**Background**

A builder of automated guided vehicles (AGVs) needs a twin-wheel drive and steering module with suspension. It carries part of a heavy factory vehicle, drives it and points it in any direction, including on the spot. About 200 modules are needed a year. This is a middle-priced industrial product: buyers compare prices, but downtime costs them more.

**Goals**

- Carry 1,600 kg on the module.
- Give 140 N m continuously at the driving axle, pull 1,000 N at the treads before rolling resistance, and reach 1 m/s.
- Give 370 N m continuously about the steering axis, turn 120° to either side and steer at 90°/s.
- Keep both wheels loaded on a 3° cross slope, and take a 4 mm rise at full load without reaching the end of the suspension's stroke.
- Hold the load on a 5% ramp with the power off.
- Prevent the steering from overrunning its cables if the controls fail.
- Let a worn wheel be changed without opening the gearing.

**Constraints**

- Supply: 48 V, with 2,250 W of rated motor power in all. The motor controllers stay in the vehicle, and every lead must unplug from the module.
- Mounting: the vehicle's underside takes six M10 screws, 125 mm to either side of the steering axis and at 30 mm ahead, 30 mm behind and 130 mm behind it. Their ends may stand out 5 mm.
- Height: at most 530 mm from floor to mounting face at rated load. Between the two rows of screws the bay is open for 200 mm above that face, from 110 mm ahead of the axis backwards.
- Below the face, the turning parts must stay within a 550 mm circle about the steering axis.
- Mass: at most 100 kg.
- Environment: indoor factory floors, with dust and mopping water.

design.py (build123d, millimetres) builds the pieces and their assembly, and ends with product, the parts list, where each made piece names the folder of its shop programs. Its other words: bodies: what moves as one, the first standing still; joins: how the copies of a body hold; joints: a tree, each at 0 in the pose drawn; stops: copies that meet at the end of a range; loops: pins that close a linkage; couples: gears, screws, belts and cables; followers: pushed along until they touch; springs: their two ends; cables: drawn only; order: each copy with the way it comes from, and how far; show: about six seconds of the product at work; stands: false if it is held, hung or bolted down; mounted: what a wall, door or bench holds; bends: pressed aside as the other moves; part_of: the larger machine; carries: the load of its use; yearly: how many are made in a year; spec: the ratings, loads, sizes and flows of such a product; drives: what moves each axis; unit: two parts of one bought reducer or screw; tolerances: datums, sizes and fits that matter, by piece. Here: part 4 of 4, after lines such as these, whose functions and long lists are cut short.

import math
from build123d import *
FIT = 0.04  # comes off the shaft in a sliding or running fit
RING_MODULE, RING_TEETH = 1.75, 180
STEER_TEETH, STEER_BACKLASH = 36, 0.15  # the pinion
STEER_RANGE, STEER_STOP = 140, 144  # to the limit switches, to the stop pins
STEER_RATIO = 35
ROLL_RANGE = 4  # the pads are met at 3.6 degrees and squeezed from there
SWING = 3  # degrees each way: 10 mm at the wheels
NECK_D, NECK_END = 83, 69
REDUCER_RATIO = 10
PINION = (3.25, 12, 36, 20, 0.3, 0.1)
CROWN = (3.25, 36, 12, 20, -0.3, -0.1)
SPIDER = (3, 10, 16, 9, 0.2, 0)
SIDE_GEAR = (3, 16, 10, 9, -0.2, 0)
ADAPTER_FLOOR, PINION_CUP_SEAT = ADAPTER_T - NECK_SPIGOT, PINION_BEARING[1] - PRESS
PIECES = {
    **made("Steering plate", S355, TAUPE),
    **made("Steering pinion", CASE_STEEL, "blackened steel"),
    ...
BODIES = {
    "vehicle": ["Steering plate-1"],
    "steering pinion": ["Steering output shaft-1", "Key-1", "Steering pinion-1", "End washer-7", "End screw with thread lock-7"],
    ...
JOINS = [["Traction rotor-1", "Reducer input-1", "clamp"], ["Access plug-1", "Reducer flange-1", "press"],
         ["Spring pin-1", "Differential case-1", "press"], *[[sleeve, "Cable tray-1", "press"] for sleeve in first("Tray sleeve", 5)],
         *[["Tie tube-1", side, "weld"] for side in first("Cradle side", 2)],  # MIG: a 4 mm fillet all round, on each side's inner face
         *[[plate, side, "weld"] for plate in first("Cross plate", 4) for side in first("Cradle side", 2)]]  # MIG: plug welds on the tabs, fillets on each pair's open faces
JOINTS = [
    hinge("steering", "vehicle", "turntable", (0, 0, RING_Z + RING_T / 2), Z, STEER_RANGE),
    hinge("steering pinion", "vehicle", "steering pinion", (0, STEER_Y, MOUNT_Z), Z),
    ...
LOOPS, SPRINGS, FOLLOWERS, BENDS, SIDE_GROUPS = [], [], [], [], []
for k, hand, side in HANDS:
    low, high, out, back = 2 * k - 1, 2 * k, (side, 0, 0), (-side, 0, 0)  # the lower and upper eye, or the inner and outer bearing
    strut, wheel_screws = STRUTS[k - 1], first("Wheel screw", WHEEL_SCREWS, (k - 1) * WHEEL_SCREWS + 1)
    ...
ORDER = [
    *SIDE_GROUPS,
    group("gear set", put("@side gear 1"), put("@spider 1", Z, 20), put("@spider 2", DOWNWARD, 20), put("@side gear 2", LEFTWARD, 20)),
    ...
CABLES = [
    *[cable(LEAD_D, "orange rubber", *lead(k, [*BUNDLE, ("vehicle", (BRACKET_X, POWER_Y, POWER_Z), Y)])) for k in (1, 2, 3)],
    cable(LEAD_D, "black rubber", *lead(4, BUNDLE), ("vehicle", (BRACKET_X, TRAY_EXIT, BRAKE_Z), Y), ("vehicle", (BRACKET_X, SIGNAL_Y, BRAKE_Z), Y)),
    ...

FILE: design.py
product = {
    "name": "AGV twin-wheel differential drive and steering module",
    "yearly": 200,
    "part_of": "automated guided vehicle",
    "stands": False,
    "mounted": ["Steering plate-1"],
    "pieces": PIECES,
    "bodies": BODIES,
    "joins": JOINS,

    "joints": JOINTS,
    "loops": LOOPS,
    "springs": SPRINGS,
    "followers": FOLLOWERS,
    "bends": BENDS,
    "stops": [
        {"joint": "roll", "at": ROLL_RANGE, "between": ["Cradle side-1", "Roll pad-1"]},
        {"joint": "roll", "at": -ROLL_RANGE, "between": ["Cradle side-2", "Roll pad-3"]},
        {"joint": "swing", "at": SWING, "between": ["Strut rod-1", "Bump stop-1"]},
        {"joint": "swing", "at": -SWING, "between": ["Rebound buffer-1", "Strut gland-1"]},
    ],
    "couples": [
        {"follows": "steering pinion", "drive": "steering", "ratio": -RING_TEETH / STEER_TEETH, "between": ["Steering pinion-1", "Slewing toothed ring-1"]},
        {"follows": "steering rotor", "drive": "steering pinion", "ratio": STEER_RATIO, "between": ["Steering rotor-1", "Steering output shaft-1"], "unit": True},
        {"follows": "bevel pinion", "drive": "drive", "ratio": -CROWN[1] / PINION[1], "between": ["Bevel pinion-1", "Crown gear-1"]},
        {"follows": "rotor", "drive": "bevel pinion", "ratio": REDUCER_RATIO, "between": ["Reducer input-1", "Reducer output-1"], "unit": True},
        {"follows": "spider 1", "drive": "differential", "ratio": -SIDE_GEAR[1] / SPIDER[1], "between": ["Spider gear-1", "Side gear-1"]},
        {"follows": "spider 2", "drive": "differential", "ratio": SIDE_GEAR[1] / SPIDER[1], "between": ["Spider gear-2", "Side gear-1"]},
        {"follows": "left wheel", "drive": "spider 1", "ratio": SPIDER[1] / SIDE_GEAR[1], "between": ["Side gear-2", "Spider gear-1"]},
    ],
    "drives": [
        {"joint": "steering", "by": ["Steering motor-1", "Steering rotor-1"], "rated": 370, "peak": 900, "speed": 103},
        {"joint": "drive", "by": ["Traction motor-1", "Traction rotor-1"], "rated": 140, "peak": 350, "speed": 600, "brake": True},
    ],
    "cables": CABLES,
    "order": ORDER,
    "tolerances": {
        "Housing bowl": {"general": "ISO 2768-fH", "features": [{"at": [(NECK_D - FIT) / 2, 0, NECK_END], "size": "h6"}]},
        "Reducer adapter": {"general": "ISO 2768-fH", "features": [{"at": [0, NECK_D / 2, ADAPTER_FLOOR + 1], "size": "H7"}]},
    },
    "carries": [{"on": ["Tread-1", "Tread-2"], "newtons": 15700}],
    "show": [
        {"move": {"drive": 360}, "seconds": 1.2, "steady": True},
        {"move": {"steering": STEER_RANGE, "differential": -133}, "seconds": 1.5},  # on the spot the wheels roll against each other
        {"move": {"drive": 540, "swing": SWING, "roll": ROLL_RANGE}, "seconds": 0.7},
        {"move": {"drive": 720, "swing": -SWING, "roll": -ROLL_RANGE}, "seconds": 0.7},
        {"move": {"steering": -45, "differential": 43, "swing": 0, "roll": 0, "drive": 900}, "seconds": 1.9},
        {"move": {"steering": 0, "differential": 0, "drive": 1080}, "seconds": 0.8},
    ],
    "spec": {"grams": 89000, "volts": 48, "watts": 2250, "loads": [{"joint": "steering", "newton_metres": 370}, {"joint": "drive", "newton_metres": 140}]},
}
